**Kick-off: driven and steered wheel unit for automated guided vehicles**

Small builders of pallet movers, stackers and automated forklifts want one unit that drives, steers and carries a corner of the vehicle. They buy through drive dealers, who fit it and keep it running. We plan 400 a year.

**Duty**
- 1,000 kg on a 250 mm wheel.
- 2.5 kW traction for an hour and 0.2 kW steering. The vehicle's controllers supply 48 V and 24 V.
- At the wheel: 160 N m rated, 400 N m for short ramps, at least 1.6 m/s.
- Steering: 160 N m to turn on the spot under full load, 90 degrees each way, at 45 degrees a second or more.
- If power fails, the unit must brake by itself with at least 2.4 kN at the tread.
- Driving and braking may put no more than 5 N m into the steering.
- Dusty indoor halls, air up to 40 C. No oil on the floor.

**Room**
- Six M16 chassis screws. The hole positions are ours, but a socket must reach each from below.
- Mounting face no more than 400 mm above the floor, overall height 750 mm, footprint on the chassis 480 x 420 mm.
- Everything that swivels stays within a 400 mm circle and, loaded, 30 mm clear of the floor.
- Mass up to 120 kg.

**Service**
- Steering must not twist or flex any cable.
- A dealer changes a worn wheel with hand tools, without draining oil.

**Money and means**
- Works cost €2,600, with €40,000 for all new tooling.
- We are a machining and assembly shop that buys its castings. We cut and harden gears, but can't grind or lap their flanks.
- Two fitters build the units, with one hoist.

**Design reasoning**

**What the brief asks of the structure**

The traction motor gives 2,500 W / 314 rad/s = 8 N m at 3,000 rpm, and 22.2 N m at its 180 A limit. At 93 % efficiency, 160 N m at the wheel needs a ratio of at least 21.5. A speed of 1.6 m/s (122 rpm) allows at most 24.5.

The structure must carry 9.81 kN upward at the tread. It must also take the peak traction of 450 N m / 0.125 m = 3.6 kN at the floor.

**1. Stand the motor on the plate, over the steering axis**

The obvious alternative lays the motor beside the wheel and turns it with the steering. With its brake, the motor is 295 mm long and 156 mm across its fins. Next to a 76 mm wheel on the steering axis, its far corners swing at √(148² + (38 + 156)²) = 244 mm. The brief allows a radius of 200 mm, and the motor's cables would twist.

Upright, the motor stays still and only its pinion reaches into the swivelling gearbox. All wiring stays above the plate. The price is height: the brake ends at 659 mm.

It also couples the two axes. With the motor held, 90 degrees of steering rolls the wheel 90 / 21.9 = 4.1 degrees, or 9 mm. The tread's middle, 6 mm off the steering axis, needs almost the same roll to follow its small arc: 6 mm x π/2 = 9.4 mm. Decision 3 makes the two directions agree, so the motor can stay held while the wheel steers.

**2. Bring the power down behind the wheel in two gear stages**

- A helical pair of 20 and 71 teeth, module 1.75, steps 82 mm sideways in a shallow chamber over the wheel.
- A vertical shaft runs down the leg to a spiral bevel pair of 6 and 37 teeth, module 3.75.
- Together they give 21.9 to 1, inside the window if the gearing reaches 92 %.

A worm would turn the corner in one stage, but its sliding losses would eat the narrow torque margin.

We can't grind or lap flanks. The bevel gaps are therefore ball-milled, with the crown gear's flanks crowned by 0.015 mm. The helical teeth are hobbed with 0.12 mm taken off each gear for backlash. This keeps gear making in the shop, at the price of long milling times.

**3. Put the crown gear between wheel and pinion, so traction doesn't steer**

The tread's middle lies 6 mm off the steering axis. Peak traction thus twists the gearbox with 3.6 kN x 6 mm = 21.6 N m. With the crown gear on the wheel's side of the pinion, the motor's 22.2 N m on the gearbox acts the other way, and about 1 N m remains. With the crown on the far side, the two would add to 44 N m. In braking, the gear losses act the other way and leave 2 to 3 N m.

**4. Carry the wheel inside its own dish**

The gearbox's nose reaches into the wheel. Two 32008 taper bearings stand back to back, and the outer one's load centre falls almost under the tread's middle. The wheel load therefore hardly bends the shaft.

The wheel is an iron centre with a bonded polyurethane tread. It sits on a 47 mm pilot with five M12 bolts, all outside the oil seal. Three M10 holes jack it off.

Only 3.5 mm separates the tread from the sump above it. That saves height, but a stone can jam there. A scraper at each end of the gap, not in the model yet, must be added before release.

**5. Steer on a ball ring with an open centre**

A kingpin would occupy the axis that the motor's pinion needs. A four-point ring leaves it free: 32 balls of 12 mm on a 164 mm circle. Peak traction tips it with 3.6 kN x 0.325 m = 1,170 N m. The hardest-worked ball then carries 9,810/32 + 4 x 1,170/(0.164 x 32) = 1.2 kN vertically.

The inner ring is fixed. The outer one carries 153 straight teeth of module 2.

The inner ring and the motor both centre in the plate's 100 mm bore, so the pinion runs true to the steering axis. The plate is 24 mm thick: the two spigots take 4 and 12 mm of that bore, and screw heads sink 8.6 mm into its top.

**6. Buy the steering drive complete**

A 24 V, 200 W gearmotor with a 50 to 1 planetary head drives a 20-tooth pinion, 382.5 to 1 in all.
- Torque: 0.56 N m x 382.5 x 0.77 = 165 N m.
- Speed: 3,300 rpm / 382.5 = 8.6 rpm, or 52 degrees a second.
- Side load: the pinion bears 22.5 N m / 20 mm = 1.1 kN, or 1.2 kN with the teeth's outward push, about 44 mm below the gearhead's face, and twice that at the current limit. The gearhead is therefore ordered with two 32005 bearings, for 2.5 kN at 45 mm.

The pinion is 46 mm across its tips and passes the plate's 50 mm bore, so the gearmotor lifts out whole. The gearbox's tail swings 4 mm beneath it.

A home switch reads a 180-degree track in the ring. It tells left from right at any angle. There is no mechanical stop, because nothing twists; the controller keeps the range at 99 degrees each way.

**7. Cool the motor without a fan**

Dust would clog a fan. A bought stator is shrunk with 0.25 mm of interference into a finned aluminium extrusion between two cast shields. A bought 16 N m spring brake sits on the upper shield. At the motor's end of the gearing it needs only a twenty-second of the wheel's torque.

**8. Keep the oil in**

Shaft seals close the motor pinion and the wheel shaft, and an O-ring blocks the path along the pinion's keyway. The housings meet iron to iron on sealant, and the side cover has a gasket. The breather draws over the helical gear's axis, where the swirl throws the oil away.

**How the pieces are made**

- *Housings, side cover, wheel centre:* sand-cast grey iron. Dies for these would break the €40,000, while patterns suit 400 a year. The castings need draft, machining stock and open core prints.
- *Motor shields:* sand-cast A356, turned.
- *Gears and bevel shaft:* 16MnCr5, cut soft, case-hardened, then ground on bores, seats and the seal's land, never on the flanks.
- *Slewing rings:* 42CrMo4, turned, with races induction-hardened and ground.
- *Wheel and motor shafts:* heat-treated 42CrMo4, turned and ground.
- *Plate:* S235, flame-cut and milled.
- *Sleeve and preload shims, gasket, grommet, socket bracket:* laser-cut, so they need no tools.
- *Bought:* bearings, seals, stator and rotor, brake, gearmotor, connectors, fasteners.

**Cables**

Three 16 mm² leads leave the shell through a grommet to M8 studs. The other circuits end in five sockets at the back of the plate. The four signal sockets differ in keying or pin count and the steering supply's is larger, so the brake's 48 V can't reach a sensor.

**Assembly and service**

1. Fit the wheel shaft, bearings, shims and crown gear into the lower housing.
2. Build the bevel pinion in its sleeve on the bench, wind it into mesh and screw it down.
3. Fit the helical gear, side cover and upper housing.
4. Fill the slewing ring with balls and bolt it on.
5. Fit the gearmotor to the plate, then the plate to the ring.
6. Build the motor on the bench, hoist it in and wind its pinion into mesh.
7. Add brake, sockets and leads, then the wheel, then 1.15 litres of oil.

The motor pinion is 39.5 mm across and passes the 45 mm seal, so the motor comes out without opening the gearbox.

**Check against the brief**

| Target | Verdict |
|---|---|
| 1,000 kg on 250 mm | to be tested: tread heating and bearing life |
| 2.5 kW for an hour at 40 C | to be tested |
| 0.2 kW steering | met by the bought motor's rating |
| 160 / 400 N m at wheel | 400 met on torque: 450 N m. 160 not shown: 162 N m rests on an estimated 93 %, to be measured; below 92 % the ratio must rise. Gear life to be tested |
| 1.6 m/s | met: 1.79 m/s |
| Steering 160 N m | not shown at rated current: 165 N m, only 3 % spare, assumes 77 % efficiency, which a test must confirm; the 26 A limit gives 330 N m for short turns |
| 90 degrees, 45 degrees/s | met: 99 degrees, 52 degrees/s |
| Brake 2.4 kN | met: 16 x 21.9 / 0.125 = 2.8 kN |
| 5 N m into steering | missed on an uneven floor, to be tested on a level one: about 1 driving and 2 to 3 braking with the load in the tread's middle, but on an uneven floor each millimetre off it adds about 4 at the peak, so 1 mm already gives up to 3 + 4 = 7 |
| Chassis screws | met: six 17 mm holes, at least 183 mm from the axis; the ring gear ends at 155 mm. The wheel must stand straight ahead, because the gearbox's tail reaches 174 mm |
| Mounting face 400 mm | met: plate from 340 to 364 mm |
| Height 750 mm | met: 659 mm |
| Footprint 480 x 420 mm | met: 430 x 380 mm |
| Swivel circle 400 mm | met: 348 mm, over the breather |
| Floor clearance 30 mm | met: 37 mm under the side cover, about 35 loaded, so the wheel must be changed before 5 mm of wear |
| Mass 120 kg | met by estimate: 105 kg, to be weighed |
| No cable flexing | met: every lead is fixed to the plate or the motors on it |
| Wheel change | met: five bolts, no oil lost |
| No oil on the floor | to be tested |
| Dusty halls | not met yet: the brake's 44 mm bore is open on top and needs a cap, the ring teeth need the vehicle's cover |
| €2,600 and €40,000 | not costed, which must be done before release; served by sand castings, laser-cut small parts, straight ring teeth and a bought gearmotor |
| 400 a year, two fitters, one hoist | open: assembly and gear-milling hours must be worked out |

The weakest spot is the bevel pair. Its flanks are estimated at 1,130 MPa at rated torque and 1,900 MPa at the peak, on milled surfaces. Case-hardened flanks endure about 1,500 MPa, so their life at the peak is limited. The minutes it allows must be worked out, and the pair enlarged if ramps need more. It needs an endurance test first. The ring teeth and power studs are open, so the vehicle must cover them.

**A question to the buyer**

May peak driving or braking on an uneven floor put more than 5 N m into the steering? With the load 10 mm off the tread's middle it would be about 43 N m, which the steering motor can hold. If not, this layout can't be released, because 5 N m lets the load stray only (5 - 3) / 4 = 0.5 mm, and no tread wide enough for 1,000 kg can ensure that; release waits for your answer.

design.py (build123d, millimetres) builds the pieces and their assembly, and ends with product, the parts list, where each made piece names the folder of its shop programs. Its other words: bodies: what moves as one, the first standing still; joins: how the copies of a body hold; joints: a tree, each at 0 in the pose drawn; couples: gears, screws, belts and cables; cables: drawn only; order: each copy with the way it comes from, and how far; show: about six seconds of the product at work; stands: false if it is held, hung or bolted down; mounted: what a wall, door or bench holds; part_of: the larger machine; carries: the load of its use; yearly: how many are made in a year; spec: the ratings, loads, sizes and flows of such a product; drives: what moves each axis; tools: tool points with their payload; unit: two parts of one bought reducer or screw. Part 1 of 4:

FILE: design.py
"""Vertical steering drive wheel for an AGV: 2.5 kW traction, 0.2 kW steering, 1,000 kg on a 250 mm wheel."""

import functools
import itertools
import math

from build123d import *


# ---------------------------------------------------------------- pose and fits
STEER = -9
ROLL = -22
STEER_RANGE = 99  # each way from straight ahead
TIGHT = 0.012  # k6 over a bearing's bore
SLIDE = 0.008  # h6 under the cone that the nut moves, so that it comes off again for shimming
PRESS = 0.03  # P7 under a bearing's cup
PINNED = 0.02  # a dowel's fast side, reamed under size
SNUG = 0.02  # a hub, sleeve or dowel's free end that is pushed home by hand
PILOT = 0.04  # a centring spigot, under its H7 bore
WIDE_PILOT = 0.1  # the same, over 120 mm
LEAD = 0.5  # lead-in chamfer
GASKET = 0.5
DRAFT = 1.5
CLEAR = {3: 3.4, 5: 5.5, 6: 6.6, 8: 9, 12: 13, 16: 17}  # clearance holes
SINK = {6: (11, 7), 8: (14.5, 8.6)}  # counterbores for socket heads: diameter, depth
PITCH = {3: 0.5, 5: 0.8, 6: 1, 8: 1.25, 10: 1.5}

# ---------------------------------------------------------------- bought sizes
WHEEL_BEARING = dict(bore=40, od=68, width=19, cone=19, cup=14.5, abutment=46, rollers=22, roller=6.6)  # 32008
BEVEL_BEARING = dict(bore=25, od=52, width=16.25, cone=15, cup=13, abutment=31, rollers=16, roller=6.3)  # 30205
HEAD_BEARING = dict(bore=25, od=47, width=15)  # 32005, a back-to-back pair that carries the overhung steering pinion
LOW_BEARING = dict(bore=30, od=62, width=16, balls=9, ball=9.5)  # 6206
TOP_BEARING = dict(bore=25, od=52, width=15, balls=9, ball=7.9)  # 6205
WHEEL_SEAL = dict(bore=50, od=72, width=8)
INPUT_SEAL = dict(bore=45, od=62, width=8)
WHEEL_NUT = dict(thread=30, pitch=1.5, od=44, high=11)
BEVEL_NUT = dict(thread=20, pitch=1, od=32, high=9.5)
MOTOR_KEY = dict(wide=5, high=5, long=25, shaft=3, hub=2.3)  # DIN 6885
BRAKE_KEY = dict(wide=6, high=6, long=14, shaft=3.5, hub=2.8)
STEER_KEY = dict(wide=6, high=6, long=32, shaft=3.5, hub=2.8)
DOWEL_D, DOWEL_L = 8, 20
PLUG_THREAD, PLUG_PITCH, PLUG_RING = 14, 1.5, 1.5  # DIN 908 on a DIN 7603 ring
BREATHER_THREAD, BREATHER_PITCH, BREATHER_L = 8, 1, 9  # taper thread
O_RING = dict(bore=21.5, cord=2, groove=21.8, wide=2.7)  # squeezed 20 %

# ---------------------------------------------------------------- wheel; along the axle from the steering axis, + toward the leg
WHEEL_D = 250
AXLE = WHEEL_D / 2
RIM_D, RIM_BORE = 203, 180
RIM_FRONT, RIM_BACK = -44, 32
TREAD_TAPER, TREAD_EDGE = 4.5, 3
RIM_GROOVES, RIM_GROOVE_PITCH, RIM_GROOVE_WIDE, RIM_GROOVE_DEEP = 4, 16, 6, 1.5  # they key the tread to the rim
HUB_FACE, HUB_SEAT = -52, -38
HUB_D, HUB_FOOT_D = 126, 166
WHEEL_PILOT = 47
WHEEL_PCD, WHEEL_BOLTS, WHEEL_BOLT, WHEEL_BOLT_PITCH = 76, 5, 12, 1.5
JACK_ANGLES, JACK_THREAD = (36, 180, 324), 10  # tapped holes for pressing the wheel off
FLANGE_D, FLANGE_BACK = 104, -24
NOSE_END = -21
OUTER_CUP, INNER_CUP = 8, 36  # the cups' shoulders
OUTER_CONE = OUTER_CUP - WHEEL_BEARING["width"]
INNER_CONE = INNER_CUP + WHEEL_BEARING["width"]
PRELOAD_SHIM = 1  # a pack of 0.7 to 1.7 beside each spacer, picked in steps of 0.05 by the shaft's starting torque
PRELOAD_SHIM_PLAY = 0.3  # on its shaft; outside, shim and spacer end at the cone's abutment, clear of the cage
SEAT_RELIEF = 0.5  # between a shaft's two bearing seats
CROWN_SHIM = 1  # sets the bevel backlash
CROWN_HUB, CROWN_POCKET, CROWN_WEB = 54, 96, 16  # the web from the cones' apex
WHEEL_NUT_Y = 100
CENTRE_HOLE = 5

# ---------------------------------------------------------------- gearing
CENTRES = 82  # steering axis to the bevel pinion shaft
HELICAL_MODULE, MOTOR_TEETH, GEAR_TEETH, HELICAL_BACKLASH = 1.75, 20, 71, 0.12
HELIX = math.degrees(math.acos(HELICAL_MODULE * (MOTOR_TEETH + GEAR_TEETH) / (2 * CENTRES)))
# Spiral bevels, whose contact ratio is 0.85 across the teeth and 1.47 along them. In modules at the heel: the addendum, how far the flank
# runs under the pitch cone before the round root begins, and the thickness; in mm: how far the flank is eased at toe and heel
BEVEL_MODULE, BEVEL_TEETH, CROWN_TEETH, BEVEL_FACE = 3.75, 6, 37, 21
SPIRAL, BEVEL_PRESSURE, BEVEL_BACKLASH, TIP_RELIEF = 35, 20, 0.2, 0.015
PINION_FORM = dict(teeth=BEVEL_TEETH, hand=1, addendum=1.1, flank=0.2, thick=1.88, crowning=0)
CROWN_FORM = dict(teeth=CROWN_TEETH, hand=-1, addendum=0.25, flank=0.93, thick=math.pi - PINION_FORM["thick"], crowning=0.015)
CONE = BEVEL_MODULE * math.hypot(BEVEL_TEETH, CROWN_TEETH) / 2  # apex to heel
TOE = (CONE - BEVEL_FACE) / CONE
COLLAR_D, RUN_OUT, RUN_OUT_SLOPE = 32, 1.5, 55  # the pinion's gaps end on a slope in its collar
# Involute splines of 20 degrees: module, teeth, and from the gear's seat the lengths of its ground pilot and of the hob's run-out
WHEEL_SPLINE = dict(module=1, teeth=37, pilot=7, neck=13)
GEAR_SPLINE = dict(module=0.8, teeth=28, pilot=4, neck=9)
SPLINE_PLAY, HUB_TEETH = 0.05, 0.75  # the hub's teeth reach so many modules under the pitch circle
STEER_MODULE, RING_TEETH, STEER_TEETH, STEER_SHIFT, STEER_BACKLASH = 2, 153, 20, 0.5, 0.1
STEER_CENTRES = STEER_MODULE * ((RING_TEETH + STEER_TEETH) / 2 + STEER_SHIFT)
STEER_ANGLE = 55  # where the steering motor stands
PLANET_STAGES = (10, 5)
BEVEL_RATIO, HELICAL_RATIO, RING_RATIO = CROWN_TEETH / BEVEL_TEETH, GEAR_TEETH / MOTOR_TEETH, RING_TEETH / STEER_TEETH

# ---------------------------------------------------------------- lower housing; heights from the axle
HOUSING_TOP = 163
STOCK = 2.5  # machining stock on iron castings
TOP_R, TAIL_HALF, TAIL_BACK, TAIL_CORNER = 108, 82, 164, 45
UNDERSIDE = [(45, 143), (90, 147), (TOP_R, 158)]  # radius and height of the flange's underside
SUMP_NOSE, SUMP_NOSE_R, SUMP_UNDER = -81, 30, 128.5
LEG_HALF, LEG_FRONT, LEG_CORNER = 78, 42, 58
LEG_RIB_HALF, LEG_RIB_FRONT, LEG_RIB_BACK = 86, 96, 108
RIB_ANGLE, RIB_T, RIB_STEP = 42, 12, 7  # the two slanting gussets, from the front one, which ends in a step
BLEND = 5  # where the sump, the gussets and the leg's ribs run into the flange
NOSE_R, NOSE_CORE = 45, 60
COVER_FACE, COVER_D, COVER_BORE, COVER_SEAT = 120, 176, 144, 5
COVER_PCD, COVER_SCREWS, GASKET_BORE = 160, 8, 144.6
CROWN_ROOM, CROWN_ROOM_FRONT, CROWN_WALL = 74, 52, 7
FLOOR, GEAR_ROOM, PINION_ROOM = 136, 70.5, 26  # the helical pair's chamber
SLEEVE_SEAT, SLEEVE_D, SLEEVE_END = 137, 62, 79
SLEEVE_FLANGE, SLEEVE_FLANGE_T, SLEEVE_PCD, SLEEVE_SHIM = 92, 6, 77, 0.5
SLEEVE_ANGLES = (30, 150, 210, 330)
OIL_WAY = dict(x=56, wide=20, long=40)  # two cored ways join the chambers
TOP_SCREWS = [(0, -72), *[(side * x, y) for x, y in ((48, -54), (70, 24), (78, 104), (45, 150)) for side in (-1, 1)]]
TOP_DOWELS = [(-68, -20), (68, -20)]
DOWEL_SLOT = 10  # the upper housing takes the first dowel in a hole and the second in a slot this long, which only clocks it
PORT_X, PORT_Z, PORT_FACE, PORT_SPOT = 16, 149, 160.5, 20  # fill and level plugs: 1.15 litres of oil just wet the helical teeth
COVER_T, COVER_DOME, COVER_DOME_D, COVER_PLUG_R = 7, 13, 140, 57

# ---------------------------------------------------------------- bevel pinion shaft; heights from the axle
LOW_CONE, TOP_CONE = 77, 137
GEAR_HUB, GEAR_H, GEAR_FACE = 40, 24, 20
GEAR_RIM, GEAR_WEB, GEAR_HOLE, GEAR_HOLES = 108, 9, 14, 6
MESH = TOP_CONE + GEAR_H - GEAR_FACE / 2

# ---------------------------------------------------------------- upper housing and slewing ring
LID_Z = AXLE + HOUSING_TOP  # the housings meet iron to iron, sealed by a film of anaerobic flange sealant
LID_T, LID_H, LID_SPIGOT, LID_SEAT_BORE = 16, 23, 212, 176
NECK_D, NECK_H, NECK_BORE = 78, 33, 52
NUT_POCKET, NUT_POCKET_DEEP = 40, 11.5
VENT_D = 5.5  # the breather draws from the nut's pocket, at the helical gear's axis, from which the swirl throws the oil away
RING_RECESS, RING_H, RING_FACE, BAND_D = 3, 31, 24, 280
RING_Z = LID_Z + LID_H - RING_RECESS
RING_PCD, RING_SCREWS, RING_SINK = 196, 10, 10
RING_POCKET = (226, 282, 13)  # inside, outside and depth of the relief under the ring
BALL_D, BALL_PCD, BALLS, RACE_GAP, RACE_R = 12, 164, 32, 1, 6.3
RACE_Z = RING_Z + 16.5
SPACER_D, SPACER_T = 11, 4
INNER_BORE, INNER_H, INNER_SPIGOT, INNER_PCD, INNER_SCREWS = 88, 27, 4, 128, 8
LIP_SEATS, LIP_WIDE, LIP_DEEP, LIP_D = (1.5, 23), 2.5, 3, 166.7
FILL_D, FILL_END, FILL_PIN, FILL_PIN_L, FILL_PIN_R = 12.5, 79, 4, 24, 56  # the balls' way in
NIPPLE_ANGLE, NIPPLE_Z, NIPPLE_SEAT, NIPPLE_LEAN = -44, 24.5, 132, 10  # it leans, so that its hole passes over the teeth and ends in the race
NIPPLE_POCKET = (15, 16, 20, 3.5)  # long, wide, floor, corners; a needle nozzle reaches it between teeth and plate
HOME_R, HOME_ANGLE, HOME_THREAD, HOME_L = 126, -140, 8, 54
TRACK_WIDE, TRACK_DEEP, TRACK_SPAN = 10, 3, 180  # the home switch reads left from right at any angle, and finds straight ahead at this track's end

# ---------------------------------------------------------------- plate
PLATE_Z = RING_Z + RING_H + 1
PLATE_T, PLATE_FRONT, PLATE_BACK, PLATE_FRONT_HALF, PLATE_BACK_HALF = 24, -175, 205, 215, 178
PLATE_TOP = PLATE_Z + PLATE_T
PLATE_BORE, PLATE_CORNER = 100, 2
EDGE_BREAK = 0.5  # on its outline and the chassis holes, both sides
INNER_Z = PLATE_Z - INNER_H
CHASSIS_HOLES = [(side * x, y) for x, y in ((185, -148), (178, -45), (152, 178)) for side in (-1, 1)]  # for M16; a socket passes the ring gear at each
MOTOR_PCD, MOTOR_SCREW_FIRST, MOTOR_SCREW_STEP = 176, 175, 40
MOTOR_SCREW_PLACES = (0, 1, 2, 3, 4, 5, 7)  # of nine: no key would reach one between the two motors or under the terminals
MOTOR_SCREWS = len(MOTOR_SCREW_PLACES)
BRACKET_AT, BRACKET_WIDE, BRACKET_FOOT, BRACKET_HIGH, BRACKET_T = (-58, 192), 140, 30, 42, 2.5
BRACKET_SCREWS, BRACKET_CORNER = [(-40, -21), (40, -21)], 4
SOCKET_Z, SOCKET_PITCH, SIGNAL_THREAD, POWER_THREAD, SOCKET_PLAY = 25, 27, 16, 20, 0.3
CLIP_FOOT, CLIP_T = 8, 1  # cable clips: screw to loop, and the band
CLIP_SIZES = (5, 5, 8, 4, 8)  # the brake's lead on the shield and on the plate, the two sensor leads, the home switch's lead, the steering motor's three
PLATE_CLIPS, PLATE_CLIP_ANGLES = [(-20, 112), (-70, 112), (-131, 20), (36, 176)], (-90, 216, 180, 130)

# ---------------------------------------------------------------- traction motor; its x axis points to the terminals
TERMINAL_ANGLE = 139
MOTOR_FLANGE_D, MOTOR_FLANGE_T, REGISTER = 196, 11, 4
SCALLOP_R, SCALLOP_D = 20, 172  # the flange is scalloped between its screws, down to this diameter
LOW_SEAT, LOW_BOSS_D, LOW_PILOT = -36, 80, 12  # from the plate's top
SHELL_L, FIN_D, FIN_ROOT_D, FINS, FIN_ROOT_T, FIN_TIP_T = 200, 156, 142, 48, 4.4, 3
SHELL_Z = PLATE_TOP + MOTOR_FLANGE_T
SHELL_BORE, PAD_X, PAD_HALF = 127, 76, 32
ROD_PCD, ROD_ANGLES, ROD_L, ROD_NOTCH, ROD_SINK = 149, (60, 150, 240, 330), 230, 12, 7
STATOR_D, STATOR_BORE, STACK, STATOR_SEAT, END_TURNS, AIR_GAP = 130, 80, 120, 35, 26, 0.3
WINDING = (84, 122)
ROTOR_BORE, ROTOR_PRESS = 32, 0.05
STATOR_SHRINK = 0.25  # the shell goes on at 160 C, and at 120 C still grips with 0.1
SHIELD_Z = SHELL_Z + SHELL_L
SHIELD_D, SHIELD_H, SHIELD_ROOM, SHIELD_CEILING, SHIELD_BOSS_D, SHIELD_BOSS_END = 168, 28, 124, 18, 68, 4
TOP_SEAT, WAVE_H, WAVE_PRESS, SHIELD_HOLE = 5, 2.4, 0.3, 32
SHIELD_SCREW_Z, EARTH_ANGLE, EARTH_WASHER = 7, -112, 1.6
SHIELD_CLIP_ANGLE = -68.5
LEAD_D, LEAD_Z, LEAD_PITCH, LEAD_FOOT = 8, 189, 20, 48  # the phase leads rise from the top of the end turns
NOTCH_HALF, NOTCH_DEEP, GROMMET_T, GROMMET_SQUEEZE = 28, 20, 10, 2.5  # the leads are laid into a notch in the shell's end
SENSOR_LEAD_D, SENSOR_LEAD_Y = 3, -10  # the temperature sensor's lead leaves between them
SIGNAL_D, SIGNAL_HOLE, SIGNAL_ANGLE, SIGNAL_Z = 5, 8, -42, 8  # the sensor board's lead leaves through the upper shield
STUD_Z, BLOCK_T, STUD_COLLAR, BLOCK_SCREWS = 110, 20, 4, [(-22, -20), (22, -20)]
BOARD_ANGLE, BOARD_X, BOARD_DEEP, BOARD_WIDE, BOARD_T, BOARD_SCREWS = -90, 27.5, 28, 40, 1.6, [(51, -12), (51, 12)]
BOARD_CORNER, BOARD_PLUG_X, BOARD_PLUG_H = 2, 40, 6.4  # Molex DuraClik, for 125 C
POLE_RING_D, POLE_RING_H, POLE_RING_BORE, POLE_RING_Z = 66, 9, 30, -9  # 32 pole pairs on its face: 3 mm poles still give 8 mT at the latch
PINION_Z = AXLE + MESH - 11
PINION_FACE, PINION_NECK, PINION_HUB_Z, PINION_BORE, PINION_PILOT = 23, 31, 43, 17, 25
PINION_L = PLATE_TOP + LOW_SEAT - PINION_Z
WASHER_D, WASHER_T, WASHER_ROOM, WASHER_SINK = 22, 5, 22.5, 5.5
SHAFT_Z = PINION_Z + WASHER_SINK + 0.5
MOTOR_KEY_Z = 18
O_RING_Z = 44  # on the shaft; it keeps the oil that creeps up the keyway from passing inside the input seal

# ---------------------------------------------------------------- brake
BRAKE_Z = SHIELD_Z + SHIELD_H
BRAKE_D, BRAKE_H, BRAKE_PCD, BRAKE_ANGLES = 136, 56, 112, (60, 180, 300)
BRAKE_PLATE, BRAKE_DISC, BRAKE_MAGNET, BRAKE_GAP = 6, 9, 24, 0.3
BRAKE_BORE, BRAKE_HUB_L, BRAKE_SPRING_R, BRAKE_SPRING_DEEP = 20, 20, 53, 18
BRAKE_SPLINE = dict(module=1.25, teeth=28)  # the disc slides on its hub
BAND_H, BAND_RIB_D = 26, 143
BRAKE_LEAD_ANGLE, BRAKE_LEAD_Z = 78, 42

# ---------------------------------------------------------------- steering gearmotor; heights from the plate's top
HEAD_D, HEAD_FLANGE, HEAD_TOP = 75, 28, 64
ADAPTER_D, ADAPTER_TOP, CAN_D, CAN_TOP, CAP_D, CAP_TOP = 97, 85, 96, 216, 72, 236
HEAD_PILOT, HEAD_PCD, HEAD_SHAFT, HEAD_RING = 50, 64, 18, 62
STEER_PINION_H, STEER_PINION_FACE, STEER_HUB = 46, 25, 32  # its hub reaches up into the plate
STEER_KEY_Z = 25  # the pinion slides on by hand; the key drives it, and the end screw clamps it to the shaft's shoulder

UP = (Align.CENTER, Align.CENTER, Align.MIN)
DOWN = (Align.CENTER, Align.CENTER, Align.MAX)


# ================================================================ helpers
def polar(r, angle):
    return (r * math.cos(math.radians(angle)), r * math.sin(math.radians(angle)))


def circle_of(d, angles):
    return [polar(d / 2, a) for a in angles]


def spaced(count, first=0.0):
    return [first + 360 * k / count for k in range(count)]


def contour(corners):
    """Corners (x, y), (x, y, "C", chamfer), (x, y, "R", fillet) or (x, y, "arc", radius), as points (x, y, radius of the arc that leads there; + bends left)."""
    points = []
    for before, corner, after in zip([corners[-1], *corners], corners, [*corners[1:], corners[0]]):
        kind, size = corner[2:] or (None, 0)
        if kind in (None, "arc"):
            points.append((*corner[:2], size))
            continue
        at = Vector(*corner[:2])
        back, on = (Vector(*before[:2]) - at).normalized(), (Vector(*after[:2]) - at).normalized()
        leg = size if kind == "C" else size / math.tan(math.radians(back.get_angle(on)) / 2)
        start, end = at + back * leg, at + on * leg
        points += [(start.X, start.Y, 0), (end.X, end.Y, 0 if kind == "C" else math.copysign(size, on.cross(back).Z))]
    return points


def flat(corners, plane=Plane.XY):
    """The sketch inside these corners."""
    points = contour(corners)
    with BuildSketch(plane) as sketch:
        with BuildLine():
            for start, end in zip([points[-1], *points], points):
                if end[2]:
                    RadiusArc(start[:2], end[:2], -end[2])
                elif math.dist(start[:2], end[:2]) > 1e-6:
                    Line(start[:2], end[:2])
        make_face()
    return sketch.sketch


def radii(profile):
    return [(d / 2, *rest) for d, *rest in profile]


def section(profile):
    """Half the section of a round piece, from corners (diameter, z, ...)."""
    return flat(radii(profile), Plane.XZ)


def tube(bore, od, low, high, edge=0.0):
    """The corners of a plain ring."""
    return [(d, z, "C", edge) if edge and d else (d, z) for d, z in ((bore, low), (od, low), (od, high), (bore, high))]


def both_sides(half):
    """An outline that is alike left and right, from the corners of its right half."""
    return [*half, *[(-x, *rest) for x, *rest in half[::-1] if x]]


def tap_depths(thread, engaged):
    """Full thread and drill depth of a blind hole for a screw that goes in this far."""
    return engaged + 1.5 * PITCH[thread], engaged + 3.5 * PITCH[thread]


def blind_hole(thread, engaged):
    """A blind tapped hole, down from z = 0."""
    full, deep = tap_depths(thread, engaged)
    core = thread - PITCH[thread]
    with BuildPart() as hole:
        revolve(section([(0, -deep - 0.18 * core), (core, -deep), (core, -full), (thread, -full), (thread, 0), (0, 0)]), Axis.Z)
    return hole.part


def key_seat(key, shaft, z):
    """The room for a parallel key in a shaft along z."""
    with BuildPart() as seat:
        with BuildSketch(Plane(key_place(key, shaft, z))):
            SlotOverall(key["long"], key["wide"])
        extrude(amount=key["high"])
    return seat.part


def key_place(key, shaft, z):
    return Pos(shaft / 2 - key["shaft"], 0, z) * Rot(0, 90, 0)


def keyway(key, bore):
    """The sketch of a hub's keyway."""
    with BuildSketch() as sketch:
        with Locations(((bore / 2 + key["hub"]) / 2, 0)):
            Rectangle(bore / 2 + key["hub"], key["wide"])
    return sketch.sketch


def pitch_d(module, teeth, helix=0.0):
    return module * teeth / math.cos(math.radians(helix))


def gear_outline(module, teeth, backlash, helix=0.0, shift=0.0, addendum=1.0, dedendum=1.25):
    """Involute teeth; the first points along x."""
    pitch = pitch_d(module, teeth, helix) / 2
    pressure = math.atan(math.tan(math.radians(20)) / math.cos(math.radians(helix)))
    base, root, tip = pitch * math.cos(pressure), pitch + (shift - dedendum) * module, pitch + (shift + addendum) * module
    start = max(base, root)

    def flank(r, tooth, side):
        lean = math.acos(min(base / r, 1))
        half = (math.pi / 2 + 2 * shift * math.tan(pressure)) / teeth - backlash / (2 * pitch) + math.tan(pressure) - pressure - math.tan(lean) + lean
        return polar(r, 360 * tooth / teeth + side * math.degrees(half))

    steps = [start + (tip - start) * f for f in (0, 0.15, 0.4, 0.7, 1)]
    edges = []
    for k in range(teeth):
        edges += [Edge.make_spline([Vector(flank(r, k, side)) for r in steps]) for side in (-1, 1)]
        edges.append(Edge.make_three_point_arc(flank(tip, k, -1), polar(tip, 360 * k / teeth), flank(tip, k, 1)))
        edges.append(Edge.make_three_point_arc(flank(root, k, 1), polar(root, 360 * (k + 0.5) / teeth), flank(root, k + 1, -1)))
        if base > root:
            edges += [Edge.make_line(flank(root, k, side), flank(base, k, side)) for side in (-1, 1)]
    return Face(Wire(edges))


def spline_d(spline, modules):
    """The diameter that lies so many modules outside a spline's pitch circle."""
    return spline["module"] * (spline["teeth"] + 2 * modules)


def shaft_spline(spline):
    return gear_outline(spline["module"], spline["teeth"], SPLINE_PLAY)


def hub_spline(spline):
    """The hole in a hub."""
    return gear_outline(spline["module"], spline["teeth"], 0, addendum=1.2, dedendum=HUB_TEETH)


def splined_end(spline, seat, start, nut, nut_z):
    """The corners of a shaft's blank from the gear's seat on: pilot, neck, spline, relief and thread."""
    pilot, neck, tip, relief = start + spline["pilot"], spline_d(spline, -1.4), spline_d(spline, 1), nut["thread"] - 1.6 * nut["pitch"]
    low, high, end = pilot + spline["neck"], nut_z - 2 * nut["pitch"], nut_z + nut["high"] + 1.5
    return [
        (seat, pilot, "C", LEAD + 0.15), (neck, pilot), (neck, low), (tip, low), (tip, high, "C", LEAD), (relief, high), (relief, nut_z), (nut["thread"], nut_z),
        (nut["thread"], end, "C", 0.8 * nut["pitch"]), (CENTRE_HOLE, end), (0, end - CENTRE_HOLE / 2),
    ]


def spline_span(spline, start, nut, nut_z):
    """Where a shaft's spline begins and ends."""
    return start + spline["pilot"] + spline["neck"], nut_z - 2 * nut["pitch"]


def spline_gaps(spline, low, high):
    """What the hob takes from a shaft."""
    with BuildPart() as gaps:
        with BuildSketch(Plane.XY.offset(low)):
            Circle(spline_d(spline, 1.5) / 2)
            add(shaft_spline(spline), mode=Mode.SUBTRACT)
        extrude(amount=high - low, dir=(0, 0, 1))
    return gaps.part


def relieved_seats(bore, first, second):
    """The corners from a shaft's tight seat, which ends at first, to its sliding one, which begins at second."""
    return [(bore + TIGHT, first), (bore - SEAT_RELIEF, first + 1), (bore - SEAT_RELIEF, second - 1), (bore - SLIDE, second)]


def helix_lead(teeth):
    return math.pi * pitch_d(HELICAL_MODULE, teeth, HELIX) / math.tan(math.radians(HELIX))


def helical_teeth(teeth, hand, low, high, mesh):
    """A helical rim; at the height of the mesh its first tooth points along x."""
    twist = hand * 360 / helix_lead(teeth)
    outline = Pos(0, 0, low) * Rot(0, 0, twist * (low - mesh)) * gear_outline(HELICAL_MODULE, teeth, HELICAL_BACKLASH, HELIX)
    return Solid.extrude_linear_with_rotation(outline, (0, 0, low), (0, 0, high - low), twist * (high - low))


def pitch_cone(form):
    return math.asin(BEVEL_MODULE * form["teeth"] / 2 / CONE)


def bevel_lean(form, modules):
    """The angle from the axis of what lies so many modules over the pitch cone at the heel."""
    return pitch_cone(form) + modules * BEVEL_MODULE / CONE


def bevel_tip(form):
    """Diameter and height of the teeth's tips at the heel."""
    lean = bevel_lean(form, form["addendum"])
    return 2 * CONE * math.sin(lean), CONE * math.cos(lean)


def bevel_twist(form, distance):
    """How far a tooth has wound round the axis at this distance from the apex; its spiral angle is the same all along."""
    return form["hand"] * math.tan(math.radians(SPIRAL)) / math.sin(pitch_cone(form)) * math.log(distance / CONE)


def bevel_flank(form, points=9):
    """Half a gap, from the middle of its round root up a spherical involute to just past the tip, as angles (from the axis, round it)."""
    cone, spiral = pitch_cone(form), math.radians(SPIRAL)
    base = math.asin(math.sin(cone) * math.cos(math.atan(math.tan(math.radians(BEVEL_PRESSURE)) / math.cos(spiral))))
    start, tip, end = (bevel_lean(form, modules) for modules in (-form["flank"], form["addendum"], form["addendum"] + 0.08))

    def unrolled(lean):
        return math.acos(math.cos(lean) / math.cos(base)) / math.sin(base) - math.acos(math.tan(base) / math.tan(lean))

    def turn(lean):
        eased = BEVEL_BACKLASH / 4 + TIP_RELIEF * max((lean - cone) / (tip - cone), 0) ** 3
        return (math.pi - form["thick"]) / form["teeth"] + unrolled(lean) - unrolled(cone) + eased / (CONE * math.sin(cone))

    square = math.cos(math.atan(math.tan(spiral) * math.sin(start) / math.sin(cone)))  # widths square to the spiral
    half, above = (square * turn(lean) * math.sin(lean) for lean in (start, start + 1e-5))
    slope = math.atan2(above - half, 1e-5)
    radius, root = half / math.cos(slope), []
    for k in range(points // 2):
        angle = math.pi / 2 - (math.pi / 2 - slope) * k / (points // 2)
        lean = start - radius * (math.sin(angle) - math.sin(slope))
        root.append((lean, radius * math.cos(angle) / (square * math.sin(lean))))
    return root + [(lean, turn(lean)) for lean in (start + (end - start) * k / (points - 1) for k in range(points))]


def bevel_point(form, lean, turn, distance):
    """A point of the gap that crosses the x axis at the heel."""
    along = 2 * (CONE - distance) / BEVEL_FACE - 1
    crowned = 1 + form["crowning"] * along**2 / ((math.pi - form["thick"]) * BEVEL_MODULE / 2)
    angle = turn * crowned + bevel_twist(form, distance)
    return Vector(math.sin(lean) * math.cos(angle), math.sin(lean) * math.sin(angle), math.cos(lean)) * distance


def bevel_gap(form, sections):
    """The room between two teeth, lofted through sections square to the pitch line."""
    half = bevel_flank(form)
    across = [(lean, -turn) for lean, turn in half[:0:-1]] + half
    heel = [bevel_point(form, *angles, CONE) for angles in across]
    steps = [0, *itertools.accumulate((b - a).length for a, b in zip(heel, heel[1:]))]
    first, last = CONE - BEVEL_FACE - 4, CONE + 8

    def in_plane(plane, lean, turn):
        distance = plane.origin.length
        for _ in range(12):
            distance *= plane.origin.length / bevel_point(form, lean, turn, distance).dot(plane.z_dir)
        return tuple(plane.to_local_coords(bevel_point(form, lean, turn, distance)))[:2]

    with BuildPart() as gap:
        for k in range(sections):
            middle = bevel_point(form, pitch_cone(form), 0, first * (last / first) ** (k / (sections - 1)))
            plane = Plane(origin=middle, x_dir=(-middle.Y, middle.X, 0), z_dir=middle)
            points = [in_plane(plane, *angles) for angles in across]
            with BuildSketch(plane):
                with BuildLine():
                    add(Edge.make_spline([Vector(point) for point in points], parameters=steps))
                    Polyline(points[-1], in_plane(plane, bevel_lean(form, form["addendum"] + 1), 0), points[0])
                make_face()
        loft()
    return gap.part


# ================================================================ wheel
WHEEL_CENTRE = [
    (WHEEL_PILOT, HUB_FACE, "C", LEAD), (HUB_D, HUB_FACE), (HUB_FOOT_D, RIM_FRONT), (RIM_D, RIM_FRONT), (RIM_D, RIM_BACK),
    (RIM_BORE + 4, RIM_BACK), (RIM_BORE, RIM_FRONT + 13, "R", 8), (HUB_FOOT_D - 10, RIM_FRONT + 13), (FLANGE_D + 10, HUB_SEAT), (WHEEL_PILOT, HUB_SEAT, "C", 1),
]
TREAD = [(RIM_D, RIM_FRONT), (WHEEL_D, RIM_FRONT + TREAD_TAPER, "R", TREAD_EDGE), (WHEEL_D, RIM_BACK - TREAD_TAPER, "R", TREAD_EDGE), (RIM_D, RIM_BACK)]
WHEEL_HOLES, JACK_HOLES = circle_of(WHEEL_PCD, spaced(WHEEL_BOLTS)), circle_of(WHEEL_PCD, JACK_ANGLES)
RIM_GROOVE_SPANS = [(y - RIM_GROOVE_WIDE / 2, y + RIM_GROOVE_WIDE / 2) for y in ((RIM_FRONT + RIM_BACK) / 2 + RIM_GROOVE_PITCH * (k - (RIM_GROOVES - 1) / 2) for k in range(RIM_GROOVES))]
RIM_GROOVE_D = RIM_D - 2 * RIM_GROOVE_DEEP


def make_wheel_centre():
    with BuildPart() as centre:
        revolve(section(WHEEL_CENTRE), Axis.Z)
        for span in RIM_GROOVE_SPANS:
            revolve(section(tube(RIM_GROOVE_D, RIM_D + 1, *span)), Axis.Z, mode=Mode.SUBTRACT)
        with Locations(*WHEEL_HOLES):
            Hole(CLEAR[WHEEL_BOLT] / 2)
        with Locations(*JACK_HOLES):
            Hole(JACK_THREAD / 2)
    return centre.part


def make_tread():
    with BuildPart() as tread:
        revolve(section(TREAD), Axis.Z)
        for span in RIM_GROOVE_SPANS:
            revolve(section(tube(RIM_GROOVE_D, RIM_D + 1, *span)), Axis.Z)
    return tread.part


CROWN_SEAT = INNER_CONE + CROWN_SHIM
WHEEL_SEAT, WHEEL_SLIDE = WHEEL_BEARING["bore"] + TIGHT, WHEEL_BEARING["bore"] - SLIDE
WHEEL_SPLINE_SPAN = spline_span(WHEEL_SPLINE, CROWN_SEAT, WHEEL_NUT, WHEEL_NUT_Y)
WHEEL_SHAFT = [
    (0, HUB_FACE + CENTRE_HOLE / 2), (CENTRE_HOLE, HUB_FACE), (WHEEL_PILOT - PILOT, HUB_FACE, "C", LEAD), (WHEEL_PILOT - PILOT, HUB_SEAT, "R", 0.8), (FLANGE_D, HUB_SEAT, "C", 1),
    (FLANGE_D, FLANGE_BACK, "C", 1), (WHEEL_SEAL["bore"], FLANGE_BACK, "R", 2), (WHEEL_SEAL["bore"], OUTER_CONE - 2), (WHEEL_SEAL["bore"] - 1.5, OUTER_CONE),
    (WHEEL_SEAT, OUTER_CONE, "R", 0.8), *relieved_seats(WHEEL_BEARING["bore"], OUTER_CUP + 1, INNER_CUP - 2),
    *splined_end(WHEEL_SPLINE, WHEEL_SLIDE, CROWN_SEAT, WHEEL_NUT, WHEEL_NUT_Y),
]
WHEEL_SHAFT_END = WHEEL_SHAFT[-2][1]


def make_wheel_shaft():
    with BuildPart() as shaft:
        revolve(section(WHEEL_SHAFT), Axis.Z)
        with Locations(*WHEEL_HOLES):
            Hole(WHEEL_BOLT / 2)
        add(spline_gaps(WHEEL_SPLINE, *WHEEL_SPLINE_SPAN), mode=Mode.SUBTRACT)
    return shaft.part


WHEEL_SPACER_L = INNER_CUP - OUTER_CUP - PRELOAD_SHIM
WHEEL_SPACER = tube(WHEEL_BEARING["bore"] + 0.2, WHEEL_BEARING["abutment"], 0, WHEEL_SPACER_L, LEAD)


def make_wheel_spacer():
    with BuildPart() as spacer:
        revolve(section(WHEEL_SPACER), Axis.Z)
    return spacer.part


def preload_shim(bearing):
    with BuildPart() as shim:
        with BuildSketch():
            Circle(bearing["abutment"] / 2)
            Circle((bearing["bore"] + PRELOAD_SHIM_PLAY) / 2, mode=Mode.SUBTRACT)
        extrude(amount=PRELOAD_SHIM)
    return shim.part


def make_wheel_preload_shim():
    return preload_shim(WHEEL_BEARING)


# ================================================================ bevel pair; the origin is the cones' apex
# The crown lies between the wheel and the pinion. The motor then turns against the wheel, and its torque on the swivelling gearbox
# cancels that of the traction at the tread's 6 mm offset (125 / 21.9 = 5.7), so that neither driving nor braking steers the wheel.
CROWN_D, CROWN_TIP = bevel_tip(CROWN_FORM)
CROWN_FRONT, CROWN_BACK = CENTRES - WHEEL_NUT_Y, CENTRES - CROWN_SEAT
CROWN_BORE, CROWN_MINOR, CROWN_STEP = WHEEL_BEARING["bore"], spline_d(WHEEL_SPLINE, -HUB_TEETH), CENTRES - WHEEL_SPLINE_SPAN[0]
CROWN = [
    (CROWN_MINOR, CROWN_FRONT, "C", LEAD), (CROWN_HUB, CROWN_FRONT, "C", 1), (CROWN_HUB, CROWN_TIP * TOE), (CROWN_D * TOE, CROWN_TIP * TOE),
    (CROWN_D, CROWN_TIP), (CROWN_D, CROWN_BACK, "C", 2), (CROWN_BORE, CROWN_BACK, "C", LEAD), (CROWN_BORE, CROWN_STEP), (CROWN_MINOR, CROWN_STEP, "C", LEAD),
]


def make_crown_gear():
    gap = bevel_gap(CROWN_FORM, 7)
    with BuildPart() as crown:
        revolve(section(CROWN), Axis.Z)
        revolve(section(tube(CROWN_HUB, CROWN_POCKET, 0, CROWN_WEB)), Axis.Z, mode=Mode.SUBTRACT)
        with PolarLocations(0, CROWN_TEETH):
            add(gap, mode=Mode.SUBTRACT)
        extrude(hub_spline(WHEEL_SPLINE), CROWN_BACK, both=True, mode=Mode.SUBTRACT)
    return crown.part


BEVEL_D, BEVEL_TIP = bevel_tip(PINION_FORM)
BEVEL_SEAT, BEVEL_SLIDE = BEVEL_BEARING["bore"] + TIGHT, BEVEL_BEARING["bore"] - SLIDE
BEVEL_NUT_Z = TOP_CONE + GEAR_H
GEAR_SPLINE_SPAN = spline_span(GEAR_SPLINE, TOP_CONE, BEVEL_NUT, BEVEL_NUT_Z)
BEVEL_SHAFT = [
    (0, BEVEL_TIP * TOE), (BEVEL_D * TOE, BEVEL_TIP * TOE), (COLLAR_D, BEVEL_TIP * COLLAR_D / BEVEL_D), (COLLAR_D, LOW_CONE, "C", 0.3), (BEVEL_SEAT, LOW_CONE, "R", 0.8),
    *relieved_seats(BEVEL_BEARING["bore"], LOW_CONE + BEVEL_BEARING["cone"] + 1, TOP_CONE - BEVEL_BEARING["cone"] - 2),
    *splined_end(GEAR_SPLINE, BEVEL_SLIDE, TOP_CONE, BEVEL_NUT, BEVEL_NUT_Z),
]
BEVEL_END = BEVEL_SHAFT[-2][1]
BEVEL_LEAD = math.tau * (CONE - BEVEL_FACE / 2) * math.sin(pitch_cone(PINION_FORM)) / math.tan(math.radians(SPIRAL))


def run_out_plane():
    """The slope on which a gap ends, square to its spiral."""
    foot, ahead = (bevel_point(PINION_FORM, *bevel_flank(PINION_FORM)[0], CONE + RUN_OUT + more) for more in (0, 0.01))
    cos, sin = polar(1, RUN_OUT_SLOPE)
    return Plane(origin=foot, z_dir=Vector(foot.X, foot.Y, 0).normalized() * cos - (ahead - foot).normalized() * sin)


def make_bevel_pinion_shaft():
    tool = bevel_gap(PINION_FORM, 14)
    with BuildPart() as gap:
        add(tool)
        split(bisect_by=run_out_plane(), keep=Keep.TOP)
    with BuildPart() as shaft:
        revolve(section(BEVEL_SHAFT), Axis.Z)
        with PolarLocations(0, BEVEL_TEETH):
            add(gap.part, mode=Mode.SUBTRACT)
        add(spline_gaps(GEAR_SPLINE, *GEAR_SPLINE_SPAN), mode=Mode.SUBTRACT)
    return shaft.part


BEVEL_SPACER_Z = LOW_CONE + BEVEL_BEARING["cone"]
BEVEL_SPACER_L = TOP_CONE - BEVEL_BEARING["cone"] - BEVEL_SPACER_Z - PRELOAD_SHIM
BEVEL_SPACER = tube(BEVEL_BEARING["bore"] + 0.2, BEVEL_BEARING["abutment"], 0, BEVEL_SPACER_L, LEAD)


def make_pinion_spacer():
    with BuildPart() as spacer:
        revolve(section(BEVEL_SPACER), Axis.Z)
    return spacer.part


def make_pinion_preload_shim():
    return preload_shim(BEVEL_BEARING)


SLEEVE_Z = SLEEVE_SEAT + SLEEVE_SHIM
LOW_CUP, TOP_CUP = LOW_CONE + BEVEL_BEARING["width"], TOP_CONE - BEVEL_BEARING["width"]
SLEEVE_HOLES = circle_of(SLEEVE_PCD, SLEEVE_ANGLES)
SLEEVE_BORE, SHIM_BORE = BEVEL_BEARING["od"] - PRESS, SLEEVE_D + 1
SLEEVE = [
    (SLEEVE_BORE, SLEEVE_END - SLEEVE_Z, "C", LEAD), (SLEEVE_D - PILOT, SLEEVE_END - SLEEVE_Z, "C", 1), (SLEEVE_D - PILOT, 0), (SLEEVE_FLANGE, 0, "C", LEAD),
    (SLEEVE_FLANGE, SLEEVE_FLANGE_T, "C", LEAD), (SLEEVE_BORE, SLEEVE_FLANGE_T, "C", 1), (SLEEVE_BORE, TOP_CUP - SLEEVE_Z),
    (45, TOP_CUP - SLEEVE_Z), (45, LOW_CUP - SLEEVE_Z), (SLEEVE_BORE, LOW_CUP - SLEEVE_Z),
]


def make_bearing_sleeve():
    with BuildPart() as sleeve:
        revolve(section(SLEEVE), Axis.Z)
        with Locations(*SLEEVE_HOLES):
            Hole(CLEAR[6] / 2)
    return sleeve.part


def make_sleeve_shim():
    with BuildPart() as shim:
        with BuildSketch():
            Circle(SLEEVE_FLANGE / 2)
            Circle(SHIM_BORE / 2, mode=Mode.SUBTRACT)
            with Locations(*SLEEVE_HOLES):
                Circle(CLEAR[6] / 2, mode=Mode.SUBTRACT)
        extrude(amount=SLEEVE_SHIM)
    return shim.part


# ================================================================ helical pair and steering pinion
GEAR_D = pitch_d(HELICAL_MODULE, GEAR_TEETH, HELIX) + 2 * HELICAL_MODULE
GEAR_HOLE_PLACES = circle_of(SLEEVE_PCD, spaced(GEAR_HOLES, 30))
GEAR_BORE, GEAR_MINOR, GEAR_STEP = BEVEL_BEARING["bore"], spline_d(GEAR_SPLINE, -HUB_TEETH), GEAR_SPLINE_SPAN[0] - TOP_CONE
GEAR_BORES = [(GEAR_MINOR + 2 * LEAD, GEAR_H), (GEAR_MINOR, GEAR_H - LEAD), (GEAR_MINOR, GEAR_STEP, "C", LEAD), (GEAR_BORE, GEAR_STEP), (GEAR_BORE, LEAD), (GEAR_BORE + 2 * LEAD, 0)]


def make_helical_gear():
    rim = GEAR_H - GEAR_FACE
    with BuildPart() as gear:
        add(helical_teeth(GEAR_TEETH, -1, rim, GEAR_H, MESH - TOP_CONE))
        Cylinder(GEAR_RIM / 2, GEAR_H - GEAR_WEB, align=UP, mode=Mode.SUBTRACT)
        Cylinder(GEAR_HUB / 2, GEAR_H - 1, align=UP)
        revolve(section([(0, GEAR_H), *GEAR_BORES, (0, 0)]), Axis.Z, mode=Mode.SUBTRACT)
        with Locations(*GEAR_HOLE_PLACES):
            Hole(GEAR_HOLE / 2)
        extrude(hub_spline(GEAR_SPLINE), GEAR_H, dir=(0, 0, 1), mode=Mode.SUBTRACT)
    return gear.part


def bore_of(d, low, high, edge=LEAD):
    """The corners of a bore with a lead-in at each end."""
    return [(0, low), (d + 2 * edge, low), (d, low + edge), (d, high - edge), (d + 2 * edge, high), (0, high)]


PINION_D = pitch_d(HELICAL_MODULE, MOTOR_TEETH, HELIX) + 2 * HELICAL_MODULE
PINION_BORES = [
    (PINION_PILOT, PINION_L, "C", LEAD), (PINION_PILOT, PINION_HUB_Z), (PINION_BORE, PINION_HUB_Z, "C", LEAD),
    (PINION_BORE, WASHER_SINK), (WASHER_ROOM, WASHER_SINK), (WASHER_ROOM, 0),
]
PINION_HUB = [
    (PINION_NECK, PINION_FACE), (PINION_NECK, PINION_HUB_Z - 4), (INPUT_SEAL["bore"] - 3, PINION_HUB_Z - 1), (INPUT_SEAL["bore"], PINION_HUB_Z + 3),
    (INPUT_SEAL["bore"], PINION_L - 2, "C", LEAD), (37, PINION_L - 2), (37, PINION_L),
]


def make_motor_pinion():
    with BuildPart() as pinion:
        add(helical_teeth(MOTOR_TEETH, 1, 0, PINION_FACE, AXLE + MESH - PINION_Z))
        revolve(section([(0, PINION_FACE), *PINION_HUB, (0, PINION_L)]), Axis.Z)
        revolve(section([(0, PINION_L + 1), (30, PINION_L + 1), (30, PINION_L), *PINION_BORES, (0, 0)]), Axis.Z, mode=Mode.SUBTRACT)
        extrude(keyway(MOTOR_KEY, PINION_BORE), PINION_L, mode=Mode.SUBTRACT)
    return pinion.part


def make_steering_pinion():
    with BuildPart() as pinion:
        extrude(gear_outline(STEER_MODULE, STEER_TEETH, STEER_BACKLASH, shift=STEER_SHIFT), STEER_PINION_FACE, dir=(0, 0, 1))
        revolve(section([(0, 1), (STEER_HUB, 1), (STEER_HUB, STEER_PINION_H, "C", LEAD), (0, STEER_PINION_H)]), Axis.Z)
        revolve(section(bore_of(HEAD_SHAFT, 0, STEER_PINION_H)), Axis.Z, mode=Mode.SUBTRACT)
        Cylinder(WASHER_ROOM / 2, WASHER_SINK, align=UP, mode=Mode.SUBTRACT)
        extrude(keyway(STEER_KEY, HEAD_SHAFT), STEER_PINION_H, mode=Mode.SUBTRACT)
    return pinion.part


END_HEAD = 13.5  # for an ISO 10642 M6 head
END_WASHER = [(END_HEAD, 0), (WASHER_D, 0, "C", 0.3), (WASHER_D, WASHER_T, "C", 0.3), (CLEAR[6], WASHER_T), (CLEAR[6], (END_HEAD - CLEAR[6]) / 2)]


def make_end_washer():
    with BuildPart() as washer:
        revolve(section(END_WASHER), Axis.Z)
    return washer.part


# ================================================================ housings; the lower one's origin is where the axle meets the steering axis
def top_plan(inset=0.0):
    """The outline where the two housings meet: round in front, with a tail over the helical gear."""
    r, corner = TOP_R - inset, (TAIL_HALF - inset, TAIL_BACK - inset - 2)
    tangent = math.degrees(math.atan2(corner[1], corner[0]) - math.acos(r / math.hypot(*corner)))
    x, y = polar(r, tangent)
    return [(0, -r, "arc", r), (x, y, "arc", r), (*corner, "R", TAIL_CORNER - inset), (0, TAIL_BACK - inset), (-corner[0], corner[1], "R", TAIL_CORNER - inset), (-x, y)]


def drawn_prism(corners, half):
    """A side view (y, z) drawn out both ways from the parting plane x = 0, with draft."""
    with BuildPart() as prism:
        extrude(flat(corners, Plane.YZ), half, dir=(1, 0, 0), taper=DRAFT)
        mirror(about=Plane.YZ)
    return prism.part


def trimmed(plan, side):
    """What lies inside both a plan (x, y) and a drafted side view (y, z)."""
    with BuildPart() as block:
        extrude(flat(plan), 300, both=True)
        add(drawn_prism(side, 120), mode=Mode.INTERSECT)
    return block.part

@functools.cache
def housing_outside():
    """The lower housing as cast, with stock on its top, nose and back."""
    # at its other inside corners the pattern has fillets of R 3 that aren't drawn
    top, lip = HOUSING_TOP + STOCK + 3, UNDERSIDE[-1][1]
    leg = [
        (0, LEG_FRONT), (LEG_HALF, LEG_CORNER, "R", 6), (LEG_HALF, LEG_RIB_FRONT - 1, "R", 4), (LEG_RIB_HALF, LEG_RIB_FRONT + 1, "R", 3),
        (LEG_RIB_HALF, LEG_RIB_BACK, "R", 4), (LEG_HALF - 6, COVER_FACE - 3, "R", 8), (0, COVER_FACE - 1),
    ]
    sump = both_sides([(0, SUMP_NOSE, "R", SUMP_NOSE_R), (LEG_HALF - 1, LEG_CORNER - 8, "R", 20), (LEG_HALF - 1, CENTRES)])
    gusset = [(NOSE_R - 10, SUMP_UNDER + 2), (NOSE_R + 2, SUMP_UNDER + 2, "R", 6), (88, 148), (88, lip), (NOSE_R - 10, lip)]
    flare = both_sides([(RIB_T / 2 - 1, SUMP_UNDER), (RIB_T / 2 + 1, UNDERSIDE[0][1], "R", 2 * BLEND), (RIB_T / 2 + 3 * BLEND, UNDERSIDE[1][1] + 3), (RIB_T / 2, lip)])
    rib_top = [(LEG_HALF, lip - 3 * BLEND), (LEG_RIB_HALF - 1, lip - 3 * BLEND), (LEG_RIB_HALF + 0.5, lip - 1, "R", BLEND), (LEG_RIB_HALF + BLEND + 0.5, lip), (LEG_HALF, lip + 1)]
    with BuildPart() as slanting:
        extrude(flat(gusset, Plane.XZ), 3 * RIB_T, both=True)
        extrude(flat(flare, Plane.YZ), TOP_R, dir=(1, 0, 0), mode=Mode.INTERSECT)
    with BuildPart() as axle_boss:
        revolve(flat([(0, NOSE_END - 8), (NOSE_R - 1, NOSE_END - 8), (NOSE_R + 3, CROWN_ROOM_FRONT - CROWN_WALL - 4, "R", 8), (CROWN_ROOM + CROWN_WALL, CROWN_ROOM_FRONT - CROWN_WALL, "R", 14),
                      (COVER_D / 2, LEG_RIB_FRONT + 4, "R", 10), (COVER_D / 2, COVER_FACE + 8), (0, COVER_FACE + 8)]), Axis.Y)
        extrude(flat(both_sides([(0, NOSE_END - STOCK - 1.5), (100, NOSE_END - STOCK + 1), (100, COVER_FACE + STOCK - 0.5), (0, COVER_FACE + STOCK + 2)])), 100, both=True, mode=Mode.INTERSECT)
    with BuildPart() as casting:
        revolve(flat([(0, UNDERSIDE[0][1]), UNDERSIDE[0], (*UNDERSIDE[1], "R", 20), (TOP_R - 0.5, lip), (TOP_R - 0.5, lip + 2), (0, lip + 2)], Plane.XZ), Axis.Z)
        add(trimmed(sump, [(-70, SUMP_UNDER), (RIM_BACK - 2, SUMP_UNDER, "R", 12), (LEG_CORNER + 2, 102), (100, 102), (100, lip + 3), (-70, lip + 3)]))
        fillet([edge for edge in casting.edges(Select.NEW) if edge.center().Z < UNDERSIDE[1][1] and edge.center().Y < LEG_CORNER], BLEND)
        add(trimmed(top_plan(), [(-120, lip - 2.5), (180, lip - 2.5), (180, top), (-120, top)]))  # top flange
        extrude(flat(both_sides(leg)), lip + 2, dir=(0, 0, 1))
        revolve(flat(leg), Axis.Y, 180)  # the leg's round foot
        add(axle_boss.part)
        add(trimmed(top_plan(1.5), [(LEG_RIB_BACK + 6, 116), (TAIL_BACK + 4, 128), (TAIL_BACK + 4, lip + 3), (LEG_RIB_BACK + 6, lip + 3)]))  # the helical gear's bulge
        add(drawn_prism([(-NOSE_R, SUMP_UNDER + 1), (-64, SUMP_UNDER + 1), (-64, SUMP_UNDER + 1 + RIB_STEP), (-97, 148.5), (-97, lip), (-NOSE_R, lip)], RIB_T / 2))  # front gusset
        add(drawn_prism([(13, 140), (35, 140), (37, lip), (11, lip)], LEG_HALF))  # under the two side screws
        with Locations(*[Rot(0, 0, side * RIB_ANGLE - 90) for side in (-1, 1)]):
            add(slanting.part)
        for side in (-1, 1):
            extrude(flat([(side * x, *rest) for x, *rest in rib_top], Plane.XZ.offset(-LEG_RIB_FRONT - 2)), LEG_RIB_BACK - LEG_RIB_FRONT - 4, dir=(0, 1, 0))
    return casting.part


def chamber_plan():
    slope = math.degrees(math.asin((GEAR_ROOM - PINION_ROOM) / CENTRES))
    (x0, y0), (x1, y1) = polar(PINION_ROOM, -slope), polar(GEAR_ROOM, -slope)
    return [(x0, y0, "arc", PINION_ROOM), (x1, CENTRES + y1), (0, CENTRES + GEAR_ROOM, "arc", GEAR_ROOM), (-x1, CENTRES + y1, "arc", GEAR_ROOM), (-x0, y0)]


@functools.cache
def housing_core():
    """The room inside the lower housing, with a print at its top, nose and back."""
    back, seat = COVER_FACE - COVER_SEAT - 1, COVER_BORE / 2 - STOCK
    with BuildPart() as core:
        extrude(flat(chamber_plan(), Plane.XY.offset(FLOOR)), 65, dir=(0, 0, 1))
        fillet(core.edges().group_by(Axis.Z)[0], 3)
        with Locations((0, CENTRES, FLOOR)):  # leaves the pad that the bearing sleeve sits on
            Cone(SLEEVE_FLANGE / 2 + 2, SLEEVE_FLANGE / 2 + 1, SLEEVE_SEAT + STOCK - FLOOR, align=UP, mode=Mode.SUBTRACT)
        revolve(flat([(0, NOSE_END - 35), (NOSE_CORE / 2, NOSE_END - 35), (NOSE_CORE / 2, CROWN_ROOM_FRONT), (CROWN_ROOM, CROWN_ROOM_FRONT, "R", 6),
                      (CROWN_ROOM, back - 3), (seat, back + 2), (seat, COVER_FACE + 35), (0, COVER_FACE + 35)]), Axis.Y)
        with Locations((0, CENTRES, NOSE_R + 2)):
            Cylinder(SLEEVE_D / 2 + 1.5, SLEEVE_END - NOSE_R - 1, align=UP)  # the boring head runs out here
            Cylinder(SLEEVE_D / 2 - STOCK, HOUSING_TOP - NOSE_R, align=UP)
        with BuildSketch(Plane.XY.offset(20)):
            with Locations((-OIL_WAY["x"], CENTRES + 2), (OIL_WAY["x"], CENTRES + 2)):
                RectangleRounded(OIL_WAY["wide"], OIL_WAY["long"], 8)
        extrude(amount=FLOOR - 10)
    return core.part


COVER_HOLES = circle_of(COVER_PCD, spaced(COVER_SCREWS, 180 / COVER_SCREWS))
BACK_FACE = Plane(origin=(0, COVER_FACE, 0), x_dir=(1, 0, 0), z_dir=(0, 1, 0))
TOP_ENGAGED, COVER_ENGAGED, SLEEVE_ENGAGED, DOWEL_DEEP = 12.6, 8.5, 9.5, 11
CUP_BORE = WHEEL_BEARING["od"] - PRESS


def make_lower_housing():
    cup, seal = CUP_BORE / 2, WHEEL_SEAL["od"] / 2
    with BuildPart() as housing:
        add(housing_outside())
        add(housing_core(), mode=Mode.SUBTRACT)
        split(bisect_by=Plane.XY.offset(HOUSING_TOP), keep=Keep.BOTTOM)
        # along the axle: nose face, seal and outer cup; inner cup; the side cover's face and seat
        revolve(flat([(0, NOSE_END - 8), (NOSE_R + 5, NOSE_END - 8), (NOSE_R + 5, NOSE_END), (seal, NOSE_END, "C", LEAD), (seal, NOSE_END + WHEEL_SEAL["width"]),
                      (cup, NOSE_END + WHEEL_SEAL["width"], "C", LEAD), (cup, OUTER_CUP), (0, OUTER_CUP)]), Axis.Y, mode=Mode.SUBTRACT)
        revolve(flat([(0, INNER_CUP), (cup, INNER_CUP), (cup, CROWN_ROOM_FRONT - LEAD), (cup + 2, CROWN_ROOM_FRONT + 2 - LEAD), (0, CROWN_ROOM_FRONT + 2)]), Axis.Y, mode=Mode.SUBTRACT)
        revolve(flat([(0, COVER_FACE - 2 * COVER_SEAT), (COVER_BORE / 2, COVER_FACE - 2 * COVER_SEAT), (COVER_BORE / 2, COVER_FACE, "C", LEAD),
                      (COVER_D / 2 + 2, COVER_FACE), (COVER_D / 2 + 2, COVER_FACE + 8), (0, COVER_FACE + 8)]), Axis.Y, mode=Mode.SUBTRACT)
        # the bearing sleeve's seat and bore
        with Locations((0, CENTRES, SLEEVE_SEAT)):
            Cylinder(SLEEVE_FLANGE / 2 + 3, 5, align=UP, mode=Mode.SUBTRACT)
            Cylinder(SLEEVE_D / 2, SLEEVE_SEAT - SLEEVE_END + 2, align=DOWN, mode=Mode.SUBTRACT)
            Cone(SLEEVE_D / 2, SLEEVE_D / 2 + LEAD, LEAD, align=DOWN, mode=Mode.SUBTRACT)
        with Locations(*[(x, CENTRES + y, SLEEVE_SEAT) for x, y in SLEEVE_HOLES]):
            add(blind_hole(6, SLEEVE_ENGAGED), mode=Mode.SUBTRACT)
        with Locations(*[(x, y, HOUSING_TOP) for x, y in TOP_SCREWS]):
            add(blind_hole(8, TOP_ENGAGED), mode=Mode.SUBTRACT)
        with Locations(*[(x, y, HOUSING_TOP) for x, y in TOP_DOWELS]):
            Cylinder((DOWEL_D - PINNED) / 2, DOWEL_DEEP, align=DOWN, mode=Mode.SUBTRACT)
        with Locations(*[BACK_FACE.location * Pos(x, y) for x, y in COVER_HOLES]):
            add(blind_hole(6, COVER_ENGAGED), mode=Mode.SUBTRACT)
        for x in (-PORT_X, PORT_X):
            with Locations(Location((x, PORT_FACE, PORT_Z), (-90, 0, 0))):
                Cylinder(PORT_SPOT / 2, 5, align=UP, mode=Mode.SUBTRACT)
                Cylinder(PLUG_THREAD / 2, 18, align=DOWN, mode=Mode.SUBTRACT)
    return housing.part


RING_HOLES = circle_of(RING_PCD, spaced(RING_SCREWS))
RING_DOWEL = polar(RING_PCD / 2, -90)
RING_ENGAGED = 12
BREATHER_PLACE = Location((0, TAIL_BACK, LID_T / 2), (-90, 0, 0))
BREATHER_DEEP, VENT_DEEP = BREATHER_L + 4, TAIL_BACK - CENTRES - NUT_POCKET / 2 + 1


@functools.cache
def lid_casting():
    """The upper housing as cast, with stock under it, on the ring's seat and in the neck."""
    with BuildPart() as casting:
        extrude(flat(top_plan(-0.3), Plane.XY.offset(-STOCK)), LID_T + STOCK, dir=(0, 0, 1), taper=DRAFT)
        revolve(section([(0, 1), (LID_SPIGOT + 3.2, 1), (LID_SPIGOT + 3.2, LID_T - 1), (LID_SPIGOT + 2.6, LID_H + STOCK), (LID_SEAT_BORE + 1, LID_H + STOCK), (LID_SEAT_BORE - 1, LID_T, "R", 3),
                         (NECK_D + 1, LID_T, "R", 3), (NECK_D - 1, NECK_H + STOCK), (0, NECK_H + STOCK)]), Axis.Z)
        revolve(section([(0, -STOCK), (NECK_BORE - 7, -STOCK), (NECK_BORE - 4.5, NECK_H + STOCK), (0, NECK_H + STOCK)]), Axis.Z, mode=Mode.SUBTRACT)
    return casting.part
